**Kick-off: short smoothing plane**

We need a bench hand plane for the last smoothing cuts on softwood and mild hardwood. The buyers are joiners, furniture makers and training workshops. They want one that holds its setting and can be kept running with ordinary spares. Plan for 20,000 a year.

**Size and mass**
- Fits a tool-chest bay 270 x 70 x 150 mm, blade fitted.
- 1.5 to 1.9 kg. Lighter planes chatter; heavier ones tire the arm.

**Blade**
- Must take common spare irons: 50 or 50.8 mm wide, 2 mm thick, 190 mm long, 25° bevel. They have an 11.2 mm slot that ends 170 mm from the edge and starts in a 17.5 mm hole centred 42 mm from it.
- Comes out for honing up to ten times a day, without tools, and goes back under the same clamping force.

**Settings**
- Depth: from 1 mm inside the sole to a 0.5 mm cut, set with the blade clamped and the pushing hand still on its handle.
- A 0.05 mm change of cut should take at least 10 mm of finger movement. Lost motion on reversing must be worth less than 0.5 mm of cut.
- The edge tilts at least 1.5° each way, without tools, to correct uneven honing.
- The gap ahead of the edge adjusts from 0.3 mm for fine work to 1.5 mm for thick shavings. A screwdriver is acceptable here.

**Loads**
- Rear handle: 200 N forwards and 50 N backwards, 65 mm above the sole. It also carries the plane.
- Front handle: 150 N downwards.

**Service and surroundings**
- The owner can replace either handle with a screwdriver.
- Unheated workshops, damp hands, resin and fine dust. Owners wipe tools with oil.

Processes and suppliers are open. Please come back with a layout, the sums behind it, and a plain statement of anything that falls short.

The designer's answer:

Positions run from the cutting edge: x back along the sole, z up from it. "Up the iron" means along the blade.

## What the loads ask

- A 200 N push reaches the edge as up to 200 N. On a 45° bed, 141 N of it drives the blade up the bed and 141 N presses it on.
- The rear handle is held 57 mm above its foot. The push tips it over its front end, 60 mm ahead of the fixing: 200 x 57 / 60 = 190 N. The 50 N pull tips it over its heel, only 14 mm behind: 50 x 57 / 14 = 204 N. The small load governs.

## Decisions

**1. A cast-iron body, for its weight.** With 0.5 kg of blade and clamp, a beech plane needs 1 kg of wood to reach 1.5 kg. At 0.7 g/cm³ that fills 270 x 70 mm to a height of 76 mm and leaves 74 mm for a handle that needs about 100. In aluminium, the sole and sides (about 85 cm³) would lose 0.4 kg and the plane would drop to 1.3 kg. Iron gives about 1.7 kg with a 4 mm floor, 3.6 mm walls and sides arched to about 40 mm. The sole is 245 x 62 mm.

**2. A 45° bed, bevel down.** At 55° a 190 mm iron stands 156 mm high, over the limit. Bevel up on a 20° bed, it runs 179 mm back, through the rear handle. At 45° it stands 134 mm high and keeps 20° of clearance behind the edge.

**3. The bed is a separate casting, the frog, which slides to set the mouth.** A bed cast into the body fixes the gap. A sliding toe plate puts a joint in the sole just where it must hold the fibres down. The frog moves 0.8 mm each way and sets the gap from 0.15 to 1.75 mm. A 6.2 mm rib guides it, and two slotted screws clamp it. To hold 200 N at a friction of 0.15 they need 670 N each, or 43 MPa on 15.6 mm². An adjusting screw moves it through a forked clip. The screw points up 15°, so that drill and driver pass over the rear handle's platform.

**4. The mouth is 54.2 mm wide with square corners.** A 50.8 mm iron tilted 2.1° about a point 45 mm up reaches 25.4 + 1.65 = 27.05 mm from the centre. The mouth gives 27.1.

**5. A lever cap with a cam clamps the blade.** A wedge needs a hammer, and a thumbscrew gives a new force each time. Here the cap hooks under a screw that stays set. Nose and cam press 48.6 and 48.5 mm either side of it, so they share the load equally, at an estimated 350 N each. Both press within the frog's face, which runs from 7.9 to 113 mm up the iron. The cam passes its high point by 0.14 mm and rests on a flat, so the load keeps it shut. A leaf spring keeps it from dragging the blade. The screw's head sinks 1 mm into the cap, so the blade can't carry the cap along.

**6. Depth goes through a wheel and a yoke.** A 24-per-inch screw pushing the blade directly gives 0.75 mm of cut a turn. Ten millimetres of finger movement for 0.05 mm then needs a 48 mm wheel, or a finer thread that dust wears sooner. The yoke has arms of 20.75 and 12 mm, so a turn moves the blade 1.058 x 12 / 20.75 = 0.61 mm, or 0.43 mm of cut. A 31.5 mm wheel is enough. The clamp presses the blade with 700 N and it rubs above and below, so at a friction of 0.15 it needs 2 x 700 x 0.15 = 210 N. That is 121 N at the wheel and, with friction in thread and groove, about 13 N at its rim. The thread is left-handed, so clockwise from behind deepens the cut.

**7. A lever under the iron tilts the edge.** Its disc stands in the iron's slot 10 mm from the pivot, with 0.3 mm of play a side; being round, it keeps that play as the slot tilts. The thumb tab is about 60 mm out on the other side. The blade has no fixed pivot, and it needs the most room when it swings about the cap's nose, 11.4 mm up. There 1.5° moves its slot 105.1 x sin 1.5° = 2.75 mm sideways at the lever's rivet. With the lever 0.7 mm under the iron, the rivet's domed head would leave 2.46 mm; at 1.3 mm it leaves 2.95. The chipbreaker's screw moves 1.74 mm in the frog's pocket. A 16 mm head would have 1.5 mm there, so the head is 15 mm wide and has 2. The yoke's nose is 6 x 4 mm and the chipbreaker's window 13 x 4.2 mm; a window 4.15 mm long would pinch the nose at 1.4°.

**8. The chipbreaker stiffens the edge and links the yoke to the blade.** Its lip bears 1.1 mm behind the edge and is undercut 10°, so only its front corner touches and shavings can't wedge under it. It is formed with the lip 1 mm low, and its screw draws it flat.

**9. The handles are beech on steel rods with slotted brass nuts.** Screws from below would pierce the sole. The rear rod leans 18° forwards. The 204 N above is 215 N along the rod and 3.9 MPa under the nut's 55 mm². If the plane is carried at the same time, its 16 N, about 130 mm ahead of the heel, adds 150 N; I estimate 370 N along the rod and 6.7 MPa; beech bears 7 to 10 across the grain. A boss and a nib, 33.3 mm apart with 0.15 mm of play a side, stop the handle twisting. Their backs lean with the rod, so the handle can slide off along it.

## Making 20,000 a year

- **Body, frog (cast iron):** sand cast with 1.5° draft, then milled, drilled and tapped. The mouth is broached, and sole and sides are ground. Then every machined edge but the mouth's is broken by 0.3 mm, since a sharp one can cut a hand; that is one more step on each body. Cast faces are painted, bright ones oiled.
- **Lever cap (ductile iron):** sand cast, machined, nickel plated. Its flat underside needs no core.
- **Yoke, cam lever (42CrMo4):** moulded from metal powder, sintered, drilled and hardened. Both need draft and one parting. On the yoke these still have to be worked out, since its nose leans 45° to its fork; the model doesn't have its draft yet.
- **Iron (O1):** blanked, hardened to 60 HRC, then ground.
- **Chipbreaker (C45), lateral lever (S355), clip (DC01), cap spring (spring steel):** stamped from strip, with holes clear of the bends.
- **Screws, depth stud, lateral disc (C10C):** cold formed from wire, threads rolled; the adjusting screw's groove is turned.
- **Handle rods (S235):** cropped wire of one diameter, threaded at both ends.
- **Depth wheel, barrel nuts (C360 brass):** turned from bar.
- **Knob, tote (beech):** the knob is turned, the tote routed from board; both are lacquered.
- **Bought:** M6 washers, 3 x 20 grooved pins, a 4 x 7 rivet, a 3 x 5 drive pin.

## Assembly

1. Run the adjusting screw into the body. Set the tote on boss and nib, and drive its rod and nut in as one bolt.
2. Screw the clip to the frog. Peen the disc to the lateral lever and rivet the lever on, lightly enough to turn.
3. Pin the yoke, hang the wheel in its fork, and screw the stud through the wheel into the frog with thread locker.
4. Lower the frog along the clip's slant into the adjusting screw's groove. Fit washers and frog screws.
5. Screw the chipbreaker to the iron and lay the pair over yoke and disc.
6. Pin the cam in the cap and fix the spring. Lay the cap on and run its screw down to set the squeeze.
7. Fit the knob's rod, the knob and its nut.

## Check against the brief

- **Bay 270 x 70 x 150 mm:** met; 246 x 62 x 136 mm over the tote's back, with the blade drawn up.
- **1.5 to 1.9 kg:** met; about 1.7 kg.
- **Spare irons:** met for both widths; the mouth is 54.2 mm wide, the 11.2 mm slot takes the 10.6 mm disc, and the 17.5 mm hole passes the chipbreaker screw's 15 mm head.
- **Blade out without tools, same force:** met; the cam opens 106° and the screw stays set. Taking the chipbreaker off to hone the iron's flat face needs a screwdriver. The buyer must say whether that is allowed; if not, its screw needs a head that fingers can turn. Wear at ten openings a day is to be tested.
- **Depth range:** met; about 1.1 mm inside the sole, after play, to 0.9 mm of cut at the worst mouth setting.
- **Set from the handle:** the wheel is about 50 mm ahead of the grip; to be tested with small hands.
- **10 mm of finger movement for 0.05 mm:** met; 11.4 mm.
- **Lost motion:** window, pin, groove and thread add up to about 1.02 mm at the wheel, or 0.42 mm of cut; to be tested.
- **Holding the setting:** at a friction of 0.15 the clamp's 210 N exceeds the push's 141 N up the bed; at 0.10, with oil, it gives 140 N, and the 141 N that presses the blade on adds 14 N, so little is to spare. The clamp force must be measured, and the squeeze raised if the blade creeps.
- **Tilt of 1.5°:** met at the drawn sizes only; 2.95 mm of room at the rivet, 105.1 mm from the cap's nose, gives 1.6° each way. The tolerances of rivet head, lever seat and slot must be added up against the 0.2 mm to spare. I expect the blade to swing about the nose, since the disc pushes only 2 mm from the cam and leaves the nose gripped. About a point 45 mm up it tilts 1.9°, until the chipbreaker's window pinches the yoke. Where it really swings is to be tested.
- **Gap 0.3 to 1.5 mm:** met; 0.15 to 1.75 mm.
- **Handle loads:** the tote's nut presses with 3.9 MPa, under beech's 7; its 6.7 MPa when carried is to be tested. The nut's tightening and the bending of the tote's neck aren't in these sums; both have to be worked out before release, and the nut made wider if the wood would crush. The knob's smallest section is 230 mm², so 150 N gives 0.65 MPa, against at least 7: met.
- **Handles changed with a screwdriver:** met; for the tote's nut, the blade comes out and the lateral lever swings aside. If the tote's rod stays in the body, the frog must come off first.
- **Damp and dust:** to be tested; sole and iron rely on oil.
- **20,000 a year:** the processes suit it; capacity is to be confirmed.

Trade-offs and open points:
- With the mouth closed, the chipbreaker meets its front wall at 0.9 mm of cut.
- The frog screws lie under the blade, so the blade comes off to reset the mouth.
- The adjusting screw takes only a short, thin screwdriver: the tote stands about 90 mm behind it, and the wheel's rim hangs about 2 mm above its axis.
- Handles bored at a greater rake than 18° don't fit. If the buyer counts them as ordinary spares, the rod's lean must change.
- The chipbreaker's tapped collar is only 0.95 mm thick beside the thread; the torque it bears is still to be worked out.
- One pin holds the cap spring.
- Cast-iron sides can crack if the plane is dropped; if they must survive that, the body needs ductile iron.

The body's broken edges are a note on its drawing; the model shows them sharp.

design.py (build123d, millimetres) builds the pieces and their assembly, and ends with product, the parts list, where each made piece names the folder of its shop programs. Its other words: bodies: what moves as one, the first standing still; joins: how the copies of a body hold; joints: a tree, each at 0 in the pose drawn; holds_by: the pair that keeps a setting, or hand, or load; lifted: off the floor for this move; stops: copies that meet at the end of a range; couples: gears, screws, belts and cables; followers: pushed along until they touch; order: each copy with the way it comes from, and how far; show: about six seconds of the product at work; pushed: stays until it is moved on; bends: pressed aside as the other moves; yearly: how many are made in a year; spec: the ratings, loads, sizes and flows of such a product; turn: leaves its place by turning. Part 1 of 2:

FILE: design.py
"""Smoothing plane, No. 4 size. x = 0 at the cutting edge, z = 0 on the sole.
Pieces that lie on the bed have x up the iron from its edge, and z = 0 on the iron's upper face.
Outlines are lists of corners: two coordinates and, where the corner is rounded, its radius."""
from math import cos, radians, sin, tan

from build123d import *


# Threads of the inch series: diameter, pitch
ROD_THREAD = (5.486, 1.058)
CAP_THREAD = (7.14, 1.058)  # 9/32-24: cap screw and, left-handed, the depth stud
FROG_THREAD = (6.35, 1.058)  # 1/4-24: adjusting screw
CLIP_THREAD = (5.56, 1.058)  # 7/32-24
BREAKER_THREAD = (7.94, 1.411)  # 5/16-18
TIP = 0.7  # chamfer that starts a thread

BED_ANGLE, DRAFT = 45, 1.5
BED = Plane.XY.rotated((0, -BED_ANGLE, 0))

# Body
TOE_X, SIDE_FRONT, SIDE_REAR, HEEL_X, TAIL_X = -70, -60, 159, 171, 175
WIDTH, WALL, FLOOR, TOE_DECK, CAST_R = 62, 3.6, 4, 5.5, 2
SIDE = [(SIDE_FRONT + 0.5, TOE_DECK), (SIDE_FRONT + 1.5, 10, 5), (-26, 17.5, 150), (28.5, 46, 40), (82, 16.5, 110), (SIDE_REAR - 1, 12.5, 9), (SIDE_REAR - 0.5, FLOOR)]
CROSS_RIB_X, CROSS_RIB_T, CROSS_RIB_TOP = -15, 4.4, 15.5
TOE_RIB, HEEL_RIB, END_RIB_H = [(TOE_X - 2, 31), (-62, 19.5, 6), (-50, 16.5)], [(162, 30), (TAIL_X, 30)], 1  # low, broad ribs across toe and heel
MOUTH_FRONT, MOUTH_REAR, MOUTH_W = -0.95, 4, 54.2  # square corners leave a 2 inch iron its full swing; the frog sets the gap from 0.15 to 1.75
PAD_X, PAD_L, PAD_W, PAD_R, PAD_Z = 14, 24, 22, 5, 3  # the frog's front seats, sunk in the floor beside the guide
GUIDE_X, GUIDE_L, GUIDE_W, GUIDE_Z = 18, 7, 6.2, 9.5  # the rib that guides the frog
SEAT_REAR, SEAT_Z, SEAT_WEB_Z, SEAT_BOSS_D = 46, 17, 16, 13
SEAT = [(29, 0, 10), (31, 20.5, 5), (SEAT_REAR, 20.5, 4)]
FROG_SCREW_X, FROG_SCREW_Y = 38, 13
ADJUSTER_TILT, ADJUSTER_GAP, ADJUSTER_BOSS = 15, 5, (16, 20, 5)  # the adjusting screw points up over the tote's platform, so that drill, tap and driver reach it
ADJUSTER_SPOT_D, ADJUSTER_SPOT_DEPTH = 11.2, 1.5  # a spot face that takes the screw's collar, so that its thread never runs out on the cast boss
KNOB_X, RING_D, RING_TOP, KNOB_SEAT = -46, 35, 9, 6.5
KNOB_BOSS_D, TOTE_BOSS_D, BOSS_H = 13.5, 14, 9.5  # the rods' bosses
PLATFORM_FRONT, PLATFORM_W, PLATFORM_Z = 100, 24, 8
ROD_X, ROD_LEAN = 161, 18  # the tote's rod leaves the platform 14 ahead of the tote's heel
TOTE_BOSS_X, NIB_X, NIB_D, NIB_H = 159.5, 126.2, 6.8, 5
TOTE_LAND = 1  # above this upright land the backs of nib and boss lean with the rod, so that the tote slides on and off over it
ROD_DEPTH, ADJUSTER_DEPTH = 10.5, 12.5  # tapped depths

# Knob and tote; the tote's origin is where its rod leaves the foot
KNOB_H, KNOB_BALL_D, KNOB_FOOT_D = 63, 41, 27
KNOB = [(KNOB_FOOT_D / 2, 0), (15, 8, 8), (7.5, 20.5, 13), (13.5, 29.5, 6), (KNOB_BALL_D / 2, 37, 19), (KNOB_BALL_D / 2, 60.5, 17), (5, KNOB_H)]
TOTE_T, TOTE_R = 24, 10
TOTE_FRONT = [(-61.5, -12), (-59.5, 9.5, 10.5), (-6.5, 14, 12), (-73.5, 114)]
TOTE_BACK = [(13.5, 114), (11.5, 98, 10.5), (-18.5, 82, 16), (17.5, 31, 70), (12.5, -12)]
TOTE_CROWN = [(-59, 74), (-15, 99), (21, 102.5)]
KNOB_BORE, KNOB_RECESS, NUT_BORE, RECESS_H = 7.9, 15.08, 11.1, 14
TOTE_BORE, TOTE_RECESS, NIB_HOLE = 6.8, 14.29, 7.1  # boss and nib locate the tote within 0.15 a side
NUT_D = 10.8
NUT_H, NUT_WAIST_D, NUT_WAIST_Z, NUT_WAIST_L, NUT_DEPTH, NUT_GRIP = 16, 8.5, 3, 7, 10.5, 8
KNOB_NUT_Z, TOTE_NUT_Z = 46.5, 81  # the nuts' seats along the rods
ROD_GRIP = 8.5  # in the body
KNOB_ROD_L, TOTE_ROD_L = (seat + NUT_GRIP - BOSS_H + ROD_GRIP for seat in (KNOB_NUT_Z, TOTE_NUT_Z))

# Iron, to the sizes of a spare 50 mm (2 inch) bench plane iron
IRON_L, IRON_W, IRON_T, BEVEL = 190, 50, 2, 25
IRON = [(0, IRON_W / 2), (162, IRON_W / 2, 12), (IRON_L, 16, 5)]
IRON_SLOT_W, IRON_SLOT_TOP = 11.2, 170
IRON_HOLE_X, IRON_HOLE_D = 42, 17.5

# Chipbreaker; its path is the middle of the strip, from the top down to the lip
BREAKER_L, BREAKER_T, BREAKER_SHOULDER = 122, 1.9, 91
BREAKER = [(BREAKER_SHOULDER, IRON_W / 2, 30), (BREAKER_L - 3, 19, 5), (BREAKER_L, 9, 20)]
HUMP_X, HUMP_TOP, HUMP_R, HUMP_RISE, LIP_ANGLE = 11.4, 6.6, 8, 15, 45
LIP_RELIEF, LIP_FREE = 10, 2  # degrees: undercut so that only its front edge bears, and set down 1 mm, which its screw draws flat
HUMP = Vector(HUMP_X, HUMP_TOP - BREAKER_T / 2 - HUMP_R) + Vector(0, HUMP_R / cos(radians(LIP_ANGLE + HUMP_RISE) / 2)).rotate(Axis.Z, (LIP_ANGLE - HUMP_RISE) / 2)
LIP_Z = -BREAKER_T / 2 * cos(radians(LIP_ANGLE))
BREAKER_PATH = [(BREAKER_L, BREAKER_T / 2), (HUMP.X + (HUMP.Y - BREAKER_T / 2) / tan(radians(HUMP_RISE)), BREAKER_T / 2, HUMP_R),
                (HUMP.X, HUMP.Y, HUMP_R), (HUMP.X - (HUMP.Y - LIP_Z) / tan(radians(LIP_ANGLE)), LIP_Z)]
LIP_X = HUMP.X - HUMP.Y / tan(radians(LIP_ANGLE)) - BREAKER_T / 2 / sin(radians(LIP_ANGLE))
BREAKER_SCREW_X, BREAKER_COLLAR, WINDOW_X, WINDOW_L = 78, 1.9, 95.5, 4.2  # a drawn collar gives the screw 2.7 turns
WINDOW = [(WINDOW_X - WINDOW_L / 2, 6.5, 1), (WINDOW_X + WINDOW_L / 2, 6.5, 1)]  # for the yoke's nose
CLEAR = [(50, 6, 4), (68, 6, 4)]  # passes the cap screw's head

# Lever cap, cam lever and spring
CAP_NOSE, CAP_HEEL, CAP_END, CAP_TOP, CAP_UNDER, CAP_SCREW_X = 10.5, 14, 116, 16.5, 9, 60
CAP_EDGE = 1  # the nose is bevelled to this edge, which bears on the hump's crest
CAP_PLAN = [(CAP_NOSE, 24.5), (51.5, 24.5), (78, 10.2, 70), (CAP_END, 10.2, 6)]
CAP_SIDE = [(CAP_NOSE - 1, HUMP_TOP), (CAP_NOSE - 1, CAP_UNDER - 0.2), (28.5, CAP_TOP, 95), (CAP_END, CAP_TOP, 3), (CAP_END + 0.2, CAP_UNDER), (CAP_END - 1.5, 7.5, 2),
            (105, 7.5, 20), (96, CAP_UNDER, 20), (25, CAP_UNDER, 30), (CAP_HEEL, HUMP_TOP)]  # flat underneath, since a hollow would reach past the flask's plane parting and need a core
KIDNEY_X, KIDNEY_Y, KIDNEY_D, KIDNEY_W = 48, 2.2, 12, 7.6
HEAD_SEAT_D, HEAD_SEAT_DEPTH = 10.8, 1  # the screw's head sinks into the clamped cap, so that the blade can't drag the cap along
FORK_X, FORK_W, FORK_SLOPE = 103.5, 6.35, 35
CAM_X, CAM_Z, CAM_W = 108.5, 12.75, 6
PIN_D, PIN_L, PIN_BORE = 3, 20, 3.1  # both pivots: grooved pins, fast in one cheek and free in the bore
SPRING_T, SPRING_W = 0.46, 14
SPRING_PIN_X, SPRING_PIN_L, SPRING_PIN_DEPTH, SPRING_HOLE = 74, 5, 5.5, 3.3
CAM_SQUEEZE = 0.2  # the shut cam bows the cap so far, for about 350 N at each end; it is drawn into the leaf instead
CAM_DROP, CAM_RISE = CAM_Z - BREAKER_T - SPRING_T + CAM_SQUEEZE, CAP_TOP - CAM_Z
# The cam passes its highest point 12 degrees before it is shut, and then rests on a flat
CAM_SIDE = [(-4.8, CAM_RISE), (-7.5, -1.5, 4), (-4.6, -CAM_DROP, 4.5), (3.5, -CAM_DROP, 1), (8, 1, 6), (26, 1.7, 16), (35.5, -2, 0.6), (36.5, -0.6, 0.6), (27, CAM_RISE, 20)]
CAM_PLAN = [(-9, CAM_W / 2), (9.5, CAM_W / 2, 3), (16, 9, 11), (37, 9, 3)]
SPRING_HIGH, SPRING_LOW = CAP_UNDER - SPRING_T / 2, BREAKER_T + SPRING_T / 2
SPRING_FREE = 10  # the shut cam bends the leaf down by so many degrees, so that it still presses on the open cam
SPRING_PATH = [(68, SPRING_HIGH), (83, SPRING_HIGH, 6), (102, SPRING_LOW, 6), (112.5, SPRING_LOW, 4), (116, 3)]

# Frog; its plans lie on the bed
FACE = BED.offset(-IRON_T)
FROG_TOP, FROG_REAR, PLATE_BACK = 123, 50, -7
FROG_TOE, FROG_FOOT, FROG_STEP, FROG_PARTING, SPINE_BACK = 7, 16, 28, -3.5, -10.3  # the face runs down to the mouth, past the cap's nose
PANELS, PANEL_DEPTH = [(26, 13.5, 18, 13), (77, 16.5, 18, 7)], 1.2  # cast hollows between the lands: x, y, length, width
FROG_PLAN = [(5, 24), (90, 24, 12), (108, 12.5, 15), (FROG_TOP, 12.5, 4)]  # under the iron
SPINE_PLAN = [(35, 11), (FROG_TOP - 0.5, 11, 3)]
STUD_BOSS_X, STUD_Z, SPINE_FOOT, LUG_X, LUG_Z = 67, 39, 28.5, 80, 55
WELL_L, WELL_D, WELL_Z, FROG_TRAVEL, NOTCH_W, NOTCH_END, NOTCH_Z = 15, 14, 22, 0.8, 6.35, 26, 11
FROG_SLOT_L, FROG_SLOT_W = ROD_THREAD[0] + 2 * FROG_TRAVEL, 6
HEAD_POCKET, DISC_POCKET, POCKET_DEPTH, POCKET_R = (78.75, 21, 19), (106, 18, 18.8), 4.6, 5  # x, length, width; the first one's lower end stops the blade
YOKE_SLOT_X, YOKE_SLOT_L, YOKE_SLOT_W = 93, 21, 6.35
LEVER_SEAT_X, CLIP_SCREW_Z, CAP_DEPTH, STUD_DEPTH, CLIP_DEPTH = 113, 22.5, 10.2, 9.6, 8.5

# Depth wheel and yoke
YOKE_N, NOSE_REACH, NOSE_D, NOSE_CROWN, HUB_D, YOKE_W = -11, 12, 4, 1.2, 7.2, 6
PIVOT = BED.from_local_coords((WINDOW_X, 0, YOKE_N))
YOKE_ARM, PRONG_D, PRONG_T, FORK_GAP = PIVOT.Z - STUD_Z, 5.85, 2.8, 11.2
WHEEL_D, WHEEL_L, COLLAR_D, NECK_D, FLANGE_T, GROOVE_W = 31.5, 20, 16, 10.8, 2, 6
RIM_Z, BAND_W, BAND_PITCH, BAND_DEPTH = 12.6, 1.4, 3, 0.8  # three knurled bands
KNURL_TEETH, KNURL_DEPTH = 100, 0.25
DISH_D, DISH_DEPTH = 24, 5
WHEEL_X = PIVOT.X - FLANGE_T - GROOVE_W / 2
WHEEL = [(COLLAR_D / 2, 0), (COLLAR_D / 2, RIM_Z - 2, 1), (WHEEL_D / 2, RIM_Z), (WHEEL_D / 2, WHEEL_L)]
WHEEL_GROOVES = [RIM_Z + BAND_W + i * BAND_PITCH for i in range(2)]
STUD_FOOT, STUD_L = 8, 21  # in the frog and behind it; one thread all along, so that the stud goes in through the wheel

# Lateral lever
LEVER_T, LEVER_TOP, LEVER_X, DISC_ARM, RIVET_D = 1.9, -3.3, 116.5, 10, 4  # so far under the iron, the rivet's dome leaves the slot room for 1.6 degrees about the cap's nose
LEVER_L, LEVER_W = 69, 7
TAB_L, TAB_Y, TAB_H, TAB_R = 15, 7, 9, 4
TAB_PATH = [(0, -LEVER_T / 2), (TAB_Y, -LEVER_T / 2, 1.5 * LEVER_T), (TAB_Y, -TAB_H)]
LEVER = [(-15.5, 5.4, 4), (4, 6.5, 10), (12, LEVER_W / 2, 20), (LEVER_L, LEVER_W / 2)]  # its broad end
DISC_D, DISC_T, DISC_STEM, PEEN_D, PEEN_H = 10.6, 3, 4.5, 6, 0.8
RIVET_HOLE, DISC_HOLE = RIVET_D + 0.1, DISC_STEM + 0.1

# Forked clip; its x runs down from its screw, and its fork is bent square to the adjusting screw
CLIP_T, CLIP_W, CLIP_R, CLIP_TOP, CLIP_BEND, CLIP_HOLE = 1.9, 15, 1.5, 5, 5.2, 5.8
CLIP_REACH, CLIP_PRONG, CLIP_FORK_W, CLIP_RELIEF = 6.3, 4, 6.7, 0.7  # from the bend to the screw, and past it; the fork stands clear above the groove
CLIP_FORK = Pos(CLIP_BEND, 0, CLIP_T / 2) * Rot(Y=-ADJUSTER_TILT) * Pos(X=CLIP_REACH)
CLIP_TIP = (CLIP_FORK * Pos(X=CLIP_PRONG)).position
CLIP_PATH = [(-CLIP_TOP, CLIP_T / 2), (CLIP_BEND, CLIP_T / 2, 1.5 * CLIP_T), (CLIP_TIP.X, CLIP_TIP.Z)]

# Screws: thread, length, the head's diameter, height and crown, and the slot's width and depth
SLOT, WIDE_SLOT, WASHER_T = (1.2, 1.5), (1.6, 1.9), 1.6
CAP_SCREW = (CAP_THREAD, 26, 10, 4.6, 1.3, WIDE_SLOT)
FROG_SCREW = (ROD_THREAD, 15, 10, 3.5, 0.6, SLOT)
CLIP_SCREW = (CLIP_THREAD, 8.5, 9, 3.2, 0.6, SLOT)
BREAKER_SCREW = (BREAKER_THREAD, 6.5, 15, 3.3, 0.4, WIDE_SLOT)
ADJUSTER_D, ADJUSTER_HEAD, ADJUSTER_GROOVE, ADJUSTER_COLLAR, ADJUSTER_L = 10.8, 4, 2.15, 1.6, 12
ADJUSTER_TOP = ADJUSTER_COLLAR + ADJUSTER_GROOVE + ADJUSTER_HEAD
ADJUSTER = [(FROG_THREAD[0] / 2 - TIP, -ADJUSTER_L), (FROG_THREAD[0] / 2, TIP - ADJUSTER_L), (FROG_THREAD[0] / 2, 0), (ADJUSTER_D / 2, 0), (ADJUSTER_D / 2, ADJUSTER_TOP, 0.5)]

LOW, HIGH = (Align.CENTER, Align.CENTER, Align.MIN), (Align.CENTER, Align.CENTER, Align.MAX)
LEAN = Plane.XY.rotated((0, -ROD_LEAN, 0))
KNOB_ROD, TOTE_ROD = Plane((KNOB_X, 0, KNOB_SEAT)), Plane((ROD_X, 0, PLATFORM_Z), LEAN.x_dir, LEAN.z_dir)
FROG_SCREWS = [(FROG_SCREW_X, y) for y in (-FROG_SCREW_Y, FROG_SCREW_Y)]
CLIP_AT = Location((FROG_REAR, 0, CLIP_SCREW_Z), (0, 90, 0))
ADJUSTER_HOLE = Plane(CLIP_AT * CLIP_FORK).offset(-ADJUSTER_GAP)


def both_sides(half):
    return half + [(x, -y, *r) for x, y, *r in half[::-1] if y]


def path(corners, close=False):
    radii = [c[2] if len(c) > 2 else 0 for c in corners]
    with BuildLine() as line:
        FilletPolyline(*[c[:2] for c in corners], radius=radii if close else radii[1:-1], close=close)
    return line.wire()


def outline(corners):
    face = Face(path(corners, close=True))
    return face if face.normal_at().Z > 0 else Face(path(corners[::-1], close=True))


def on_bed(along, above):
    """x and z of a point that is given along the iron and above it."""
    point = BED.from_local_coords((along, 0, above))
    return point.X, point.Z


def bed_z(x, above):
    """The height at x of a plane parallel to the iron."""
    return x * tan(radians(BED_ANGLE)) + above / cos(radians(BED_ANGLE))


def facing_heel(x, z):
    return Location((x, 0, z), (0, 90, 0))


def turned(corners):
    """A solid of revolution about z through (radius, z) corners."""
    with BuildPart() as solid:
        with BuildSketch(Plane.XZ):
            add(outline([(0, corners[0][1]), *corners, (0, corners[-1][1])]))
        revolve(axis=Axis.Z)
    return solid.part


def drafted(plan, parting, angle=DRAFT):
    """A symmetric plan, drawn out both ways from its parting plane with draft."""
    with BuildPart() as solid:
        with BuildSketch():
            add(outline(both_sides(plan)))
        extrude(amount=36)
        draft(solid.faces().sort_by(Axis.Z)[1:-1], Plane.XY, angle)
        mirror(about=Plane.XY)
    return parting * solid.part


def shaped(plan, side):
    """What a drafted plan and a side view have in common."""
    with BuildPart() as solid:
        add(plan)
        with BuildSketch(Plane.XZ):
            add(outline(side))
        extrude(amount=WIDTH, both=True, mode=Mode.INTERSECT)
    return solid.part


def tap_drill(thread, depth):
    """Diameter and full depth of the drilled hole under a blind thread."""
    return round(thread[0] - thread[1], 1), round(depth + 1.8 * thread[1], 1)


def tapped_hole(thread, depth):
    core, drilled = tap_drill(thread, depth)
    with BuildPart() as hole:
        Cylinder(thread[0] / 2, depth, align=HIGH)
        Cylinder(core / 2, drilled, align=HIGH)
        with Locations((0, 0, -drilled)):
            Cone(0, core / 2, core / 2 * tan(radians(20)), align=HIGH)
    return hole.part

def body_casting():
    with BuildPart() as body:
        with BuildSketch():  # sole
            with BuildLine():
                toe = ThreePointArc((SIDE_FRONT, WIDTH / 2), (TOE_X, 0), (SIDE_FRONT, -WIDTH / 2))
                heel = ThreePointArc((SIDE_REAR, -WIDTH / 2), (HEEL_X, 0), (SIDE_REAR, WIDTH / 2))
                Line(toe @ 1, heel @ 0)
                Line(heel @ 1, toe @ 0)
            make_face()
        extrude(amount=50, dir=(0, 0, 1))
        blank = draft(body.faces().filter_by(GeomType.CYLINDER), Plane.XY, DRAFT)
        with BuildSketch(Plane.XZ):  # arched sides
            add(outline([(TOE_X - 1, 0), (TOE_X - 1, TOE_DECK), *SIDE, (HEEL_X + 1, FLOOR), (HEEL_X + 1, 0)]))
        extrude(amount=WIDTH, both=True, mode=Mode.INTERSECT)
        for floor, end in ((TOE_DECK, TOE_X), (FLOOR, TAIL_X)):  # the room between them
            with BuildSketch(Plane.YZ.offset(CROSS_RIB_X)):
                foot, top = (WIDTH / 2 - WALL + (z - FLOOR) * tan(radians(DRAFT)) for z in (floor, 50))
                add(outline([(-foot, floor, CAST_R), (foot, floor, CAST_R), (top, 50), (-top, 50)]))
            extrude(amount=end - CROSS_RIB_X, mode=Mode.SUBTRACT)
        with BuildSketch(Plane.XZ):  # cross rib
            foot, top = CROSS_RIB_T / 2, CROSS_RIB_T / 2 - 0.4
            with Locations((CROSS_RIB_X, 0)):
                add(outline([(-6, 1), (-6, TOE_DECK), (-foot, TOE_DECK, 3), (-top, CROSS_RIB_TOP, 1.5), (top, CROSS_RIB_TOP, 1.5), (foot, FLOOR, 3), (6, FLOOR), (6, 1)]))
        extrude(amount=WIDTH / 2 - 1, both=True)
        with Locations((KNOB_X, 0)):  # the knob's ring and boss
            rim, socket, boss = RING_D / 2, KNOB_FOOT_D / 2 + 1, KNOB_BOSS_D / 2
            add(turned([(rim + 3, FLOOR), (rim + 3, TOE_DECK), (rim + 0.5, TOE_DECK, 1.5), (rim - 0.3, RING_TOP, 1.8), (socket + 0.3, RING_TOP, 0.6), (socket, KNOB_SEAT),
                        (boss, KNOB_SEAT), (boss - 0.5, KNOB_SEAT + BOSS_H, 1)]))
        with BuildSketch():  # tote platform
            with Locations(((PLATFORM_FRONT + TAIL_X) / 2, 0)):
                SlotOverall(TAIL_X - PLATFORM_FRONT, PLATFORM_W)
        extrude(amount=PLATFORM_Z, taper=DRAFT)
        with BuildSketch(Plane.XY.offset(FLOOR)):  # T-shaped frog seat
            add(outline(both_sides(SEAT)))
        extrude(amount=SEAT_WEB_Z - FLOOR, taper=DRAFT)
        with BuildSketch(Plane.XY.offset(FLOOR)):  # the adjusting screw's boss, with its back square to the screw
            foot = ADJUSTER_HOLE.origin.X + (ADJUSTER_HOLE.origin.Z - FLOOR) * tan(radians(ADJUSTER_TILT))
            with Locations((foot, 0)):
                RectangleRounded(*ADJUSTER_BOSS, align=(Align.MAX, Align.CENTER))
        extrude(amount=SEAT_WEB_Z - FLOOR, taper=ADJUSTER_TILT)
        floor = body.faces().filter_by(Plane.XY).sort_by(SortBy.AREA)[-2]
        fillet(floor.edges().filter_by(lambda e: 0 < e.center().X < SIDE_REAR and abs(e.center().Y) < 22), CAST_R)
        with BuildSketch(Plane.XY.offset(FLOOR)):  # its stem
            SlotCenterPoint(((GUIDE_X + FROG_SCREW_X) / 2, 0), (GUIDE_X + 1, 0), GUIDE_W - 1)
        extrude(amount=GUIDE_Z - FLOOR, taper=DRAFT)
        with Locations(*[(x, y, SEAT_Z) for x, y in FROG_SCREWS]):
            Cone(SEAT_BOSS_D / 2, SEAT_BOSS_D / 2 - 0.2, 2, align=HIGH)
        with BuildSketch(Plane.XZ):  # guide
            with Locations((GUIDE_X, FLOOR)):
                Trapezoid(GUIDE_L, GUIDE_Z - FLOOR, 90 - DRAFT, align=(Align.CENTER, Align.MIN))
        extrude(amount=GUIDE_W / 2, both=True)
        with BuildPart():  # ribs at toe and heel, flush with the ends
            for plan, z in ((TOE_RIB, TOE_DECK), (HEEL_RIB, FLOOR)):
                with BuildSketch(Plane.XY.offset(z)):
                    add(outline(both_sides(plan)))
                extrude(amount=END_RIB_H, taper=45)
            add(blank, mode=Mode.INTERSECT)
        with Locations((NIB_X, 0, PLATFORM_Z)):
            Cylinder(NIB_D / 2, NIB_H, align=LOW)
        with Locations((TOTE_BOSS_X, 0, PLATFORM_Z)):  # the tote's boss, with its top square to the rod
            Cylinder(TOTE_BOSS_D / 2, RECESS_H, align=LOW)
        with Locations(TOTE_ROD.offset(BOSS_H)):
            Cylinder(TOTE_BOSS_D, RECESS_H, align=LOW, mode=Mode.SUBTRACT)
    return body.part


def front_seats():
    with BuildSketch() as seats:
        with Locations(*[(PAD_X, side * (GUIDE_W + PAD_W) / 2) for side in (-1, 1)]):
            RectangleRounded(PAD_L, PAD_W, PAD_R)
    return seats.sketch


def make_body():
    with BuildPart() as body:
        add(body_casting())
        with BuildSketch(Plane.XZ):  # mouth, upright in front and on the bed's slope behind
            top = FLOOR + CAST_R
            add(outline([(MOUTH_FRONT, 0), (MOUTH_REAR, 0), (MOUTH_REAR + top / tan(radians(BED_ANGLE)), top), (MOUTH_FRONT, top)]))
        extrude(amount=MOUTH_W / 2, both=True, mode=Mode.SUBTRACT)
        with BuildSketch(Plane.XY.offset(PAD_Z)):
            add(front_seats())
        extrude(amount=FLOOR - PAD_Z, mode=Mode.SUBTRACT)
        with BuildSketch(Plane.XY.offset(PLATFORM_Z + TOTE_LAND)):  # leaning backs of nib and boss
            for x, d in ((NIB_X, NIB_D), (TOTE_BOSS_X, TOTE_BOSS_D)):
                with Locations((x, 0)):
                    Circle(d)
                    Circle(d / 2, mode=Mode.SUBTRACT)
        extrude(amount=RECESS_H, dir=LEAN.z_dir, mode=Mode.SUBTRACT)
        with Locations(KNOB_ROD.offset(BOSS_H), TOTE_ROD.offset(BOSS_H)):
            add(tapped_hole(ROD_THREAD, ROD_DEPTH), mode=Mode.SUBTRACT)
        with Locations(*[(x, y, SEAT_Z) for x, y in FROG_SCREWS]):
            add(tapped_hole(ROD_THREAD, ROD_DEPTH), mode=Mode.SUBTRACT)
        with Locations(ADJUSTER_HOLE):
            add(tapped_hole(FROG_THREAD, ADJUSTER_DEPTH), mode=Mode.SUBTRACT)
            Hole(ADJUSTER_SPOT_D / 2, ADJUSTER_SPOT_DEPTH)
    return body.part


def frog_casting(stock=0):
    parting, top, face = BED.offset(FROG_PARTING), FROG_TOP + 1, stock - IRON_T
    with BuildPart() as frog:
        add(shaped(drafted(FROG_PLAN, parting), [(FROG_TOE, PAD_Z), (FROG_FOOT, PAD_Z), (FROG_STEP, SEAT_Z), (FROG_REAR, SEAT_Z), (FROG_REAR, bed_z(FROG_REAR, PLATE_BACK), 4),
                                                 on_bed(top, PLATE_BACK), on_bed(top, face), (FROG_TOE, bed_z(FROG_TOE, face))]))
        add(shaped(drafted(SPINE_PLAN, parting), [(FROG_REAR - 5, SPINE_FOOT), (STUD_BOSS_X, SPINE_FOOT, 3), (STUD_BOSS_X, LUG_Z, 3), (LUG_X, LUG_Z, 4), (LUG_X, bed_z(LUG_X, SPINE_BACK), 3),
                                                  on_bed(top, SPINE_BACK), on_bed(top, PLATE_BACK + 1), (FROG_REAR - 5, bed_z(FROG_REAR - 5, PLATE_BACK + 1))]))
        with BuildSketch(FACE.offset(-PANEL_DEPTH)):
            for x, y, length, width in PANELS:
                with Locations((x, -y), (x, y)):
                    RectangleRounded(length - 2, width - 2, 2)
        extrude(amount=3, taper=-20, mode=Mode.SUBTRACT)
    return frog.part


def make_frog():
    with BuildPart() as frog:
        add(frog_casting())
        with BuildSketch(FACE):
            for x, length, width in (HEAD_POCKET, DISC_POCKET):
                with Locations((x, 0)):
                    RectangleRounded(length, width, POCKET_R)
        extrude(amount=-POCKET_DEPTH, mode=Mode.SUBTRACT)
        with BuildSketch(FACE):
            with Locations((YOKE_SLOT_X, 0)):
                SlotOverall(YOKE_SLOT_L, YOKE_SLOT_W)
        extrude(amount=-16, mode=Mode.SUBTRACT)
        with Locations(BED * Pos(LEVER_SEAT_X, 0, LEVER_TOP - LEVER_T)):
            Box(30, WIDTH, 5, align=(Align.MIN, Align.CENTER, Align.MIN), mode=Mode.SUBTRACT)
        with Locations(FACE * Pos(LEVER_X, 0)):
            Hole(RIVET_HOLE / 2, 10)
        with Locations(FACE * Pos(CAP_SCREW_X, 0)):
            add(tapped_hole(CAP_THREAD, CAP_DEPTH), mode=Mode.SUBTRACT)
        for z, length, width in ((WELL_Z, WELL_L, WELL_D), (SEAT_Z, FROG_SLOT_L, FROG_SLOT_W)):  # screw wells and slots
            with BuildSketch(Plane.XY.offset(z)):
                with Locations(*FROG_SCREWS):
                    SlotOverall(length, width)
            extrude(amount=30, mode=Mode.SUBTRACT)
        with BuildSketch():  # notch over the guide
            SlotOverall(2 * NOTCH_END, NOTCH_W)
        extrude(amount=NOTCH_Z, mode=Mode.SUBTRACT)
        with Locations(facing_heel(STUD_BOSS_X, STUD_Z)):
            add(tapped_hole(CAP_THREAD, STUD_DEPTH), mode=Mode.SUBTRACT)
        with Locations(CLIP_AT):
            add(tapped_hole(CLIP_THREAD, CLIP_DEPTH), mode=Mode.SUBTRACT)
        with Locations(Location(PIVOT, (90, 0, 0))):
            Cylinder(PIN_D / 2, WIDTH, mode=Mode.SUBTRACT)
    return frog.part


def make_iron():
    with BuildPart() as iron:
        with BuildSketch():
            add(outline(both_sides(IRON)))
            with Locations((IRON_HOLE_X, 0)):
                Circle(IRON_HOLE_D / 2, mode=Mode.SUBTRACT)
            with Locations(((IRON_HOLE_X + IRON_SLOT_TOP) / 2, 0)):
                SlotOverall(IRON_SLOT_TOP - IRON_HOLE_X, IRON_SLOT_W, mode=Mode.SUBTRACT)
        extrude(amount=-IRON_T)
        split(bisect_by=Plane.XY.rotated((0, BEVEL, 0)))
    return iron.part


def make_chipbreaker():
    with BuildPart() as breaker:
        with BuildSketch(Plane.XZ):
            trace(path(BREAKER_PATH), BREAKER_T)
        extrude(amount=IRON_W / 2, both=True)
        with BuildSketch():
            add(outline(both_sides([(0, IRON_W / 2), *BREAKER])))
            add([outline(both_sides(hole)) for hole in (CLEAR, WINDOW)], mode=Mode.SUBTRACT)
        extrude(amount=2 * HUMP_TOP, mode=Mode.INTERSECT)
        with Locations(Pos(LIP_X) * Rot(Y=-LIP_RELIEF)):  # undercut
            Box(HUMP_X, IRON_W, BREAKER_T, align=HIGH, mode=Mode.SUBTRACT)
        with Locations((BREAKER_SCREW_X, 0, BREAKER_T + BREAKER_COLLAR)):  # drawn and tapped collar
            Cylinder((BREAKER_THREAD[0] + BREAKER_T) / 2, BREAKER_COLLAR, align=HIGH)
            Hole(BREAKER_THREAD[0] / 2, HUMP_TOP)
    return breaker.part


def cap_casting():
    return shaped(drafted(CAP_PLAN, Plane.XY.offset(CAP_UNDER)), CAP_SIDE)


def kidney():
    with BuildSketch() as hole:
        with Locations((KIDNEY_X, KIDNEY_Y)):
            Circle(KIDNEY_D / 2)
        SlotCenterPoint(((KIDNEY_X + CAP_SCREW_X) / 2, 0), (CAP_SCREW_X, 0), KIDNEY_W)
        fillet(hole.vertices().sort_by_distance((KIDNEY_X + KIDNEY_D / 2, KIDNEY_W / 2))[0], 8)
    return hole.sketch


def make_lever_cap():
    with BuildPart() as cap:
        add(cap_casting())
        split(bisect_by=Plane((CAP_NOSE, 0, HUMP_TOP + CAP_EDGE), z_dir=(1, 0, -1)))
        extrude(kidney(), amount=CAP_TOP, mode=Mode.SUBTRACT)
        with Locations((CAP_SCREW_X, 0, CAP_TOP)):
            Hole(HEAD_SEAT_D / 2, HEAD_SEAT_DEPTH)
        with BuildSketch(Plane.XZ):  # fork, undercut for the cam's swing
            Polygon((FORK_X, CAP_TOP), (FORK_X - CAP_TOP * tan(radians(FORK_SLOPE)), 0), (CAP_END + 1, 0), (CAP_END + 1, CAP_TOP), align=None)
        extrude(amount=FORK_W / 2, both=True, mode=Mode.SUBTRACT)
        with Locations(Location((CAM_X, 0, CAM_Z), (90, 0, 0))):
            Cylinder(PIN_D / 2, IRON_W, mode=Mode.SUBTRACT)
        with Locations((SPRING_PIN_X, 0, CAP_UNDER)):
            Cylinder(PIN_D / 2, SPRING_PIN_DEPTH, align=LOW, mode=Mode.SUBTRACT)
    return cap.part


def cam_moulding():
    return shaped(drafted(CAM_PLAN, Plane.XY.offset(CAM_SIDE[1][1]), 0.6), CAM_SIDE)


def make_cam_lever():
    with BuildPart() as cam:
        add(cam_moulding())
        Cylinder(PIN_BORE / 2, IRON_W, rotation=(90, 0, 0), mode=Mode.SUBTRACT)
    return cam.part


def make_cap_spring():
    with BuildPart() as spring:
        with BuildSketch(Plane.XZ):
            trace(path(SPRING_PATH), SPRING_T)
        extrude(amount=SPRING_W / 2, both=True)
        with Locations((SPRING_PIN_X, 0, CAP_UNDER)):
            Hole(SPRING_HOLE / 2, 1)
    return spring.part


def yoke_moulding():
    with BuildPart() as yoke:
        with BuildSketch(Plane.XZ):
            Circle(HUB_D / 2)
            add(outline([(-2.8, 0), (-1.4, 7 - YOKE_ARM), (-1.4, -YOKE_ARM), (1.4, -YOKE_ARM), (1.4, 7 - YOKE_ARM), (2.8, 0)]))
            with Locations((0, -YOKE_ARM)):
                Circle(PRONG_D / 2)
            with Locations(Rot(Z=BED_ANGLE)):  # nose
                add(outline([(2.6, 0), (1.65, NOSE_REACH), (-1.65, NOSE_REACH), (-2.6, 0)]))
                with Locations((0, NOSE_REACH)):
                    Ellipse(NOSE_D / 2, NOSE_CROWN)
        extrude(amount=IRON_W, both=True)
        with BuildSketch(Plane.YZ) as fork:
            with Locations((0, -YOKE_ARM - 2)):
                SlotCenterToCenter(10, FORK_GAP + 2 * PRONG_T, rotation=90)
            Rectangle(YOKE_W, 28)
            fillet(fork.vertices().filter_by(lambda v: -14 < v.Y < 0), 3)
            with Locations((0, -YOKE_ARM - 2)):
                SlotCenterToCenter(10, FORK_GAP, rotation=90, mode=Mode.SUBTRACT)
        extrude(amount=IRON_W, both=True, mode=Mode.INTERSECT)
    return yoke.part


def make_yoke():
    with BuildPart() as yoke:
        add(yoke_moulding())
        Cylinder(PIN_BORE / 2, IRON_W, rotation=(90, 0, 0), mode=Mode.SUBTRACT)
    return yoke.part


def make_depth_wheel():
    with BuildPart() as wheel:
        add(turned(WHEEL))
        with BuildSketch(Plane.XZ):
            with Locations((NECK_D / 2, FLANGE_T)):
                Rectangle(COLLAR_D, GROOVE_W, align=Align.MIN)
            with Locations(*[(WHEEL_D / 2 - BAND_DEPTH, z) for z in WHEEL_GROOVES]):
                Rectangle(2, BAND_PITCH - BAND_W, align=Align.MIN)
        revolve(axis=Axis.Z, mode=Mode.SUBTRACT)
        with BuildSketch(Plane.XY.offset(RIM_Z - 1)):  # straight knurl
            with PolarLocations(WHEEL_D / 2, KNURL_TEETH):
                RegularPolygon(KNURL_DEPTH, 4)
        extrude(amount=WHEEL_L, mode=Mode.SUBTRACT)
        with Locations((0, 0, WHEEL_L)):
            CounterBoreHole(CAP_THREAD[0] / 2, DISH_D / 2, DISH_DEPTH)
    return wheel.part


def make_depth_stud():
    with BuildPart() as stud:
        with Locations((0, 0, STUD_L)):
            Cylinder(CAP_THREAD[0] / 2, STUD_FOOT + STUD_L, align=HIGH)
        chamfer(stud.edges().filter_by(GeomType.CIRCLE), TIP)
        add(cut_slot(STUD_L), mode=Mode.SUBTRACT)
    return stud.part


def make_lateral_lever():
    with BuildPart() as lever:
        with BuildSketch():
            add(outline(both_sides(LEVER)))
            Circle(RIVET_HOLE / 2, mode=Mode.SUBTRACT)
            with Locations((-DISC_ARM, 0)):
                Circle(DISC_HOLE / 2, mode=Mode.SUBTRACT)
        extrude(amount=-LEVER_T)
        with BuildSketch(Plane.YZ.offset(LEVER_L)):  # thumb tab
            trace(path(TAB_PATH), LEVER_T)
        extrude(amount=-TAB_L)
        fillet(lever.edges().filter_by(Axis.Y).group_by(Axis.Z)[0], TAB_R)
    return lever.part


def make_lateral_disc():
    with BuildPart() as disc:
        Cylinder(DISC_D / 2, DISC_T, align=LOW)
        fillet(disc.edges(), 0.3)
        Cylinder(DISC_STEM / 2, LEVER_T, align=HIGH)
        with Locations((0, 0, -LEVER_T)):  # peened end
            Cylinder(PEEN_D / 2, PEEN_H, align=HIGH)
    return disc.part

def make_clip():
    with BuildPart() as clip:
        with BuildSketch(Plane.XZ):
            trace(path(CLIP_PATH), CLIP_T)
        extrude(amount=CLIP_W / 2, both=True)
        Hole(CLIP_HOLE / 2)
        with BuildSketch(Plane(CLIP_FORK)):
            SlotCenterPoint((CLIP_PRONG, 0), (-CLIP_RELIEF, 0), CLIP_FORK_W)
        extrude(amount=CLIP_T, both=True, mode=Mode.SUBTRACT)
        ends = clip.faces().group_by(Axis.X)
        fillet((ends[0] + ends[-1]).edges().filter_by(Axis.Y, reverse=True), CLIP_R)
    return clip.part


def cut_slot(top, size=SLOT):
    """The screwdriver's slot."""
    width, depth = size
    with BuildPart() as slot:
        with Locations((0, 0, top - depth)):
            Box(20, width, 2 * depth, align=LOW)
    return slot.part


def make_screw(thread, length, head_d, head_h, crown, slot):
    r = thread[0] / 2
    with BuildPart() as screw:
        with BuildSketch(Plane.XZ):
            with BuildLine():
                Polyline((0, head_h), (0, -length), (r - TIP, -length), (r, TIP - length), (r, 0), (head_d / 2, 0), (head_d / 2, head_h - crown))
                TangentArc((0, head_h), (head_d / 2, head_h - crown), tangent=(1, 0))
            make_face()
        revolve(axis=Axis.Z)
        add(cut_slot(head_h, slot), mode=Mode.SUBTRACT)
    return screw.part


def make_adjusting_screw():
    with BuildPart() as screw:
        add(turned(ADJUSTER))
        with BuildSketch(Plane.XZ):
            with Locations((FROG_THREAD[0] / 2, ADJUSTER_COLLAR)):
                Rectangle(ADJUSTER_D, ADJUSTER_GROOVE, align=Align.MIN)
        revolve(axis=Axis.Z, mode=Mode.SUBTRACT)
        add(cut_slot(ADJUSTER_TOP), mode=Mode.SUBTRACT)
    return screw.part


def make_rod(length):
    with BuildPart() as rod:
        Cylinder(ROD_THREAD[0] / 2, length, align=LOW)
        chamfer(rod.edges().filter_by(GeomType.CIRCLE), 0.5)
    return rod.part


def make_barrel_nut():
    with BuildPart() as nut:
        Cylinder(NUT_D / 2, NUT_H, align=LOW)
        chamfer(nut.edges().sort_by(Axis.Z)[-1], 0.4)
        with BuildSketch(Plane.XZ):
            with Locations((NUT_WAIST_D / 2, NUT_WAIST_Z)):
                Rectangle(NUT_D, NUT_WAIST_L, align=Align.MIN)
        revolve(axis=Axis.Z, mode=Mode.SUBTRACT)
        with Locations(Rot(X=180)):
            add(tapped_hole(ROD_THREAD, NUT_DEPTH), mode=Mode.SUBTRACT)
        add(cut_slot(NUT_H), mode=Mode.SUBTRACT)
    return nut.part


def make_knob():
    with BuildPart() as knob:
        add(turned(KNOB))
        with Locations((0, 0, KNOB_H)):
            CounterBoreHole(KNOB_BORE / 2, NUT_BORE / 2, KNOB_H - KNOB_NUT_Z)
        Cylinder(KNOB_RECESS / 2, RECESS_H, align=LOW, mode=Mode.SUBTRACT)
    return knob.part


def tote_limits():
    """What lies between the tote's foot and its crown."""
    with BuildSketch() as limits:
        with BuildLine():
            crown = ThreePointArc(*TOTE_CROWN)
            Polyline(crown @ 0, (-80, 0), (30, 0), crown @ 1)
        make_face()
    return limits.sketch


def make_tote():
    with BuildPart() as tote:
        with BuildSketch(Plane.XZ):
            add(outline(TOTE_FRONT + TOTE_BACK))
        extrude(amount=TOTE_T / 2, both=True)
        fillet(tote.faces().filter_by(Plane.XZ).edges().filter_by(Axis.X, reverse=True), TOTE_R)
        with BuildSketch(Plane.XZ):
            add(tote_limits())
        extrude(amount=TOTE_T, both=True, mode=Mode.INTERSECT)
        with Locations(LEAN.offset(TOTE_NUT_Z + 30)):
            CounterBoreHole(TOTE_BORE / 2, NUT_BORE / 2, 30)
        with Locations((TOTE_BOSS_X - ROD_X, 0)):
            Cylinder(TOTE_RECESS / 2, RECESS_H, align=LOW, mode=Mode.SUBTRACT)
        with Locations((NIB_X - ROD_X, 0)):
            Cylinder(NIB_HOLE / 2, NIB_HOLE, align=LOW, mode=Mode.SUBTRACT)
    return tote.part


def make_washer():
    with BuildPart() as washer:
        Cylinder(6, WASHER_T, align=LOW)
        Hole(3.2)
    return washer.part


def make_pin():
    with BuildPart() as pin:
        Cylinder(PIN_D / 2, PIN_L, align=LOW)
        chamfer(pin.edges().filter_by(GeomType.CIRCLE), 0.3)
    return pin.part


def round_headed(d, length, head_d, head_h, heads):
    """A rivet or drive pin below z = 0, with a round head at one end or both."""
    with BuildPart() as rivet:
        with BuildSketch(Plane.XZ):
            with BuildLine():
                TangentArc((0, head_h), (head_d / 2, 0), tangent=(1, 0))
                Polyline((head_d / 2, 0), (d / 2, 0), (d / 2, -length), (0, -length), (0, head_h))
            make_face()
        revolve(axis=Axis.Z)
        if heads == 2:
            mirror(about=Plane.XY.offset(-length / 2))
    return rivet.part


if __name__ == "__main__":
    nut, washer, pin, frog_screw = make_barrel_nut(), make_washer(), make_pin(), make_screw(*FROG_SCREW)
    bed, along_y = BED.location, Rot(X=90) * Pos(Z=-PIN_L / 2)
    assembly = Compound(children=[
        Location() * make_body(),  # Body-1
        KNOB_ROD.location * make_knob(),  # Knob-1
        KNOB_ROD.offset(BOSS_H - ROD_GRIP).location * make_rod(KNOB_ROD_L),  # Knob rod-1
        KNOB_ROD.offset(KNOB_NUT_Z).location * Rot(Z=20) * nut,  # Barrel nut-1
        Pos(TOTE_ROD.origin) * make_tote(),  # Tote-1
        TOTE_ROD.offset(BOSS_H - ROD_GRIP).location * make_rod(TOTE_ROD_L),  # Tote rod-1
        TOTE_ROD.offset(TOTE_NUT_Z).location * nut,  # Barrel nut-2
        Location() * make_frog(),  # Frog-1
        *[Pos(x, y, WELL_Z) * washer for x, y in FROG_SCREWS],  # Washer
        *[Pos(x, y, WELL_Z + WASHER_T) * frog_screw for x, y in FROG_SCREWS],  # Frog screw
        CLIP_AT * make_clip(),  # Clip-1
        CLIP_AT * Pos(Z=CLIP_T) * make_screw(*CLIP_SCREW),  # Clip screw-1
        CLIP_AT * CLIP_FORK * Pos(Z=-ADJUSTER_COLLAR - ADJUSTER_GROOVE / 2) * make_adjusting_screw(),  # Adjusting screw-1
        facing_heel(STUD_BOSS_X, STUD_Z) * make_depth_stud(),  # Depth stud-1
        facing_heel(WHEEL_X, STUD_Z) * make_depth_wheel(),  # Depth wheel-1
        Pos(PIVOT) * make_yoke(),  # Yoke-1
        Pos(PIVOT) * along_y * pin,  # Pin-1
        bed * Pos(LEVER_X, 0, LEVER_TOP) * make_lateral_lever(),  # Lateral lever-1
        bed * Pos(LEVER_X - DISC_ARM, 0, LEVER_TOP) * make_lateral_disc(),  # Lateral disc-1
        bed * Pos(LEVER_X, 0, LEVER_TOP) * round_headed(RIVET_D, LEVER_TOP - SPINE_BACK, 7, 2.4, heads=2),  # Rivet-1
        bed * make_iron(),  # Iron-1
        bed * make_chipbreaker(),  # Chipbreaker-1
        bed * Pos(BREAKER_SCREW_X, 0, -IRON_T) * Rot(X=180) * make_screw(*BREAKER_SCREW),  # Chipbreaker screw-1
        bed * Pos(CAP_SCREW_X, 0, CAP_TOP - HEAD_SEAT_DEPTH) * Rot(Z=90) * make_screw(*CAP_SCREW),  # Cap screw-1
        bed * make_lever_cap(),  # Lever cap-1
        bed * Pos(CAM_X, 0, CAM_Z) * make_cam_lever(),  # Cam lever-1
        bed * Pos(CAM_X, 0, CAM_Z) * along_y * pin,  # Pin-2
        bed * make_cap_spring(),  # Cap spring-1
        bed * Pos(SPRING_PIN_X, 0, CAP_UNDER - SPRING_T) * Rot(X=180) * round_headed(PIN_D, SPRING_PIN_L, 5.2, 1.8, heads=1),  # Drive pin-1
    ])


def made(folder, material, finish, *threads, **more):
    return {"folder": folder, "material": material, "finish": finish, "threads": list(threads), **more}


def thread(size, place, start, end, male=False):
    """A thread along the z of a place in the piece."""
    return {"male": male, "d": size[0], "pitch": size[1], "from": (place * Pos(Z=start)).position, "to": (place * Pos(Z=end)).position}


def headed(folder, screw, finish="zinc steel"):
    return made(folder, "cold-heading steel C10C", finish, thread(screw[0], Pos(), -screw[1], -screw[0][1], male=True))


def rod(folder, length):
    return made(folder, "mild steel S235", "zinc steel", thread(ROD_THREAD, Pos(), 0, ROD_DEPTH, male=True), thread(ROD_THREAD, Pos(), length - ROD_DEPTH, length, male=True))


def bed_point(along, above):
    return BED.from_local_coords((along, 0, above))


X, Y, Z, UP_BED, OFF_BED = (1, 0, 0), (0, 1, 0), (0, 0, 1), BED.x_dir, BED.z_dir
NOSE_RATIO = radians(NOSE_REACH)  # mm of the blade for a degree of the yoke
BLADE_DOWN = BREAKER_SCREW_X - BREAKER_SCREW[2] / 2 - (HEAD_POCKET[0] - HEAD_POCKET[1] / 2)
WHEEL_IN, WHEEL_OUT = WHEEL_X - STUD_BOSS_X, YOKE_ARM * sin(radians(BLADE_DOWN / NOSE_RATIO)) + (GROOVE_W - PRONG_D) / 2
RETRACT, ADVANCE = (travel / CAP_THREAD[1] * 360 for travel in (WHEEL_IN, WHEEL_OUT))  # degrees of the wheel
MOUTH_TURN = (FROG_TRAVEL * cos(radians(ADJUSTER_TILT)) + (ADJUSTER_GROOVE - CLIP_T) / 2) / FROG_THREAD[1] * 360
CAM_OPEN, LATERAL = 106, 17.1

product = {
    "name": "Smoothing plane, No. 4 size",
    "yearly": 20000,
    "pieces": {
        "Body": made("body", "cast iron", "steel", *[thread(ROD_THREAD, p.location, BOSS_H - ROD_DEPTH, BOSS_H) for p in (KNOB_ROD, TOTE_ROD)],
                     *[thread(ROD_THREAD, Pos(x, y, SEAT_Z), -ROD_DEPTH, 0) for x, y in FROG_SCREWS],
                     thread(FROG_THREAD, ADJUSTER_HOLE.location, -ADJUSTER_DEPTH, -ADJUSTER_SPOT_DEPTH), inside="black paint"),  # black on every cast face, bright only where machined; all machined edges but the mouth's are broken by 0.3 after grinding, which isn't drawn
        "Frog": made("frog", "cast iron", "black paint", thread(CAP_THREAD, FACE.location * Pos(CAP_SCREW_X, 0), -CAP_DEPTH, 0),
                     thread(CAP_THREAD, facing_heel(STUD_BOSS_X, STUD_Z), -STUD_DEPTH, 0), thread(CLIP_THREAD, CLIP_AT, -CLIP_DEPTH, 0)),  # bright where machined
        "Knob": made("knob", "beech", "#2a1410 paint"),
        "Tote": made("tote", "beech", "#2a1410 paint"),
        "Knob rod": rod("knob_rod", KNOB_ROD_L),
        "Tote rod": rod("tote_rod", TOTE_ROD_L),
        "Barrel nut": made("barrel_nut", "brass C360", "brass", thread(ROD_THREAD, Pos(), 0, NUT_DEPTH)),
        "Frog screw": headed("frog_screw", FROG_SCREW),
        "Clip": made("clip", "steel DC01", "zinc steel"),
        "Clip screw": headed("clip_screw", CLIP_SCREW),
        "Adjusting screw": headed("adjusting_screw", (FROG_THREAD, ADJUSTER_L)),
        # The thread of stud and wheel, and the stud's in the frog, is left-handed; only the joint's pitch says so
        "Depth stud": made("depth_stud", "cold-heading steel C10C", "zinc steel", thread(CAP_THREAD, Pos(), -STUD_FOOT, STUD_L, male=True)),
        "Depth wheel": made("depth_wheel", "brass C360", "brass", thread(CAP_THREAD, Pos(), 0, WHEEL_L - DISH_DEPTH)),
        "Yoke": made("yoke", "alloy steel 42CrMo4", "zinc steel"),
        "Lateral lever": made("lateral_lever", "structural steel S355", "nickel"),
        "Lateral disc": made("lateral_disc", "cold-heading steel C10C", "zinc steel", set=True),
        "Iron": made("iron", "tool steel O1", "steel"),
        "Chipbreaker": made("chipbreaker", "steel C45", "steel", thread(BREAKER_THREAD, Pos(BREAKER_SCREW_X, 0), 0, BREAKER_T + BREAKER_COLLAR)),
        "Chipbreaker screw": headed("chipbreaker_screw", BREAKER_SCREW),
        "Cap screw": headed("cap_screw", CAP_SCREW, "nickel"),
        "Lever cap": made("lever_cap", "ductile iron", "nickel"),
        "Cam lever": made("cam_lever", "alloy steel 42CrMo4", "nickel"),
        "Cap spring": made("cap_spring", "spring steel", "steel", flexible=True),
        "Washer": {"bought": "ISO7089 M6"},
        # The ridges of the grooved pins are about 0.15 larger than their holes, and aren't drawn
        "Pin": {"bought": "grooved pin 3 x 20, half-length taper grooves, steel, ISO 8745", "material": "mild steel", "finish": "steel", "grams": 1.1},
        "Rivet": {"bought": "RIVET 4x7"},
        "Drive pin": {"bought": "grooved pin 3 x 5, round head, steel, ISO 8746", "material": "mild steel", "finish": "zinc steel", "grams": 0.45},
    },
    "bodies": {
        "body": ["Body-1"],
        "adjuster": ["Adjusting screw-1"],
        # With the cam open the cap sinks clear of its screw's head and slides off; the screw is turned to set the squeeze
        "frog": ["Frog-1", "Clip-1", "Clip screw-1", "Depth stud-1", "Pin-1", "Rivet-1", "Cap screw-1", "Lever cap-1", "Pin-2", "Cap spring-1", "Drive pin-1"],
        "wheel": ["Depth wheel-1"],
        "yoke": ["Yoke-1"],
        "blade": ["Iron-1", "Chipbreaker-1", "Chipbreaker screw-1"],
        "lever": ["Lateral lever-1", "Lateral disc-1"],
        "cam": ["Cam lever-1"],
    },
    "joins": [["Pin-1", "Frog-1", "press"], ["Pin-2", "Lever cap-1", "press"], ["Drive pin-1", "Lever cap-1", "press"], ["Lateral disc-1", "Lateral lever-1", "stake"],
              ["Depth stud-1", "Frog-1", "glue"]],  # thread locker, so that the wheel can't turn the stud out
    "joints": [
        # The frog slides only with cap and blade off and its two screws eased; they clamp it again afterwards
        {"name": "mouth", "type": "screw", "on": "body", "moves": "adjuster", "at": ADJUSTER_HOLE.origin, "axis": ADJUSTER_HOLE.z_dir, "pitch": FROG_THREAD[1], "range": [-MOUTH_TURN, MOUTH_TURN]},
        {"name": "frog", "type": "slide", "on": "body", "moves": "frog", "at": (FROG_SCREW_X, 0, SEAT_Z), "axis": X, "range": [-FROG_TRAVEL, FROG_TRAVEL], "holds_by": ["Washer-1", "Frog-1"]},
        # Depth and lateral setting bring the edge below the sole, so the plane is lifted for them
        {"name": "depth", "type": "screw", "on": "frog", "moves": "wheel", "at": (WHEEL_X, 0, STUD_Z), "axis": X, "pitch": -CAP_THREAD[1], "range": [-ADVANCE, RETRACT], "lifted": True},
        {"name": "yoke", "type": "hinge", "on": "frog", "moves": "yoke", "at": PIVOT, "axis": Y, "range": [-10.8, 9]},
        # The blade has no pivot: it swings under the cap's friction about a point that wanders; here it lies 22 up the iron, between the cap's nose and its screw
        {"name": "blade", "type": "turn-slide", "on": "frog", "moves": "blade", "at": bed_point(22, 0), "axis": UP_BED, "about": OFF_BED,
         "range": {"slide": [-2.3, 1.9], "turn": [-1.9, 1.9]}, "holds_by": ["Lever cap-1", "Chipbreaker-1"]},
        {"name": "lateral", "type": "hinge", "on": "frog", "moves": "lever", "at": bed_point(LEVER_X, LEVER_TOP), "axis": OFF_BED, "range": [-LATERAL, LATERAL], "holds_by": ["Rivet-1", "Lateral lever-1"], "lifted": True},
        # The cam stays shut on its flat, past centre, and open against its stop; in between it is in the hand
        {"name": "cam", "type": "hinge", "on": "frog", "moves": "cam", "at": bed_point(CAM_X, CAM_Z), "axis": (0, -1, 0), "range": [0, CAM_OPEN], "holds_by": ["Cam lever-1", "Cap spring-1"]},
    ],
    "followers": [
        {"joint": "frog", "between": ["Clip-1", "Adjusting screw-1"], "pushed": True},
        {"joint": "yoke", "between": ["Yoke-1", "Depth wheel-1"], "pushed": True},
        {"joint": "blade.turn", "between": ["Iron-1", "Lateral disc-1"], "pushed": True},
    ],
    # The yoke's nose works in the window like one tooth in a rack, with 0.2 of backlash
    "couples": [{"follows": "blade.slide", "drive": "yoke", "ratio": NOSE_RATIO, "between": ["Chipbreaker-1", "Yoke-1"]}],
    "stops": [
        {"joint": "cam", "at": CAM_OPEN, "between": ["Cam lever-1", "Lever cap-1"]},
        {"joint": "depth", "at": RETRACT, "between": ["Depth wheel-1", "Frog-1"]},
        {"joint": "depth", "at": -ADVANCE, "between": ["Chipbreaker screw-1", "Frog-1"]},
        *[{"joint": "lateral", "at": end, "between": ["Iron-1", "Rivet-1"]} for end in (-LATERAL, LATERAL)],
    ],
    "bends": [["Cap spring-1", "Cam lever-1"]],
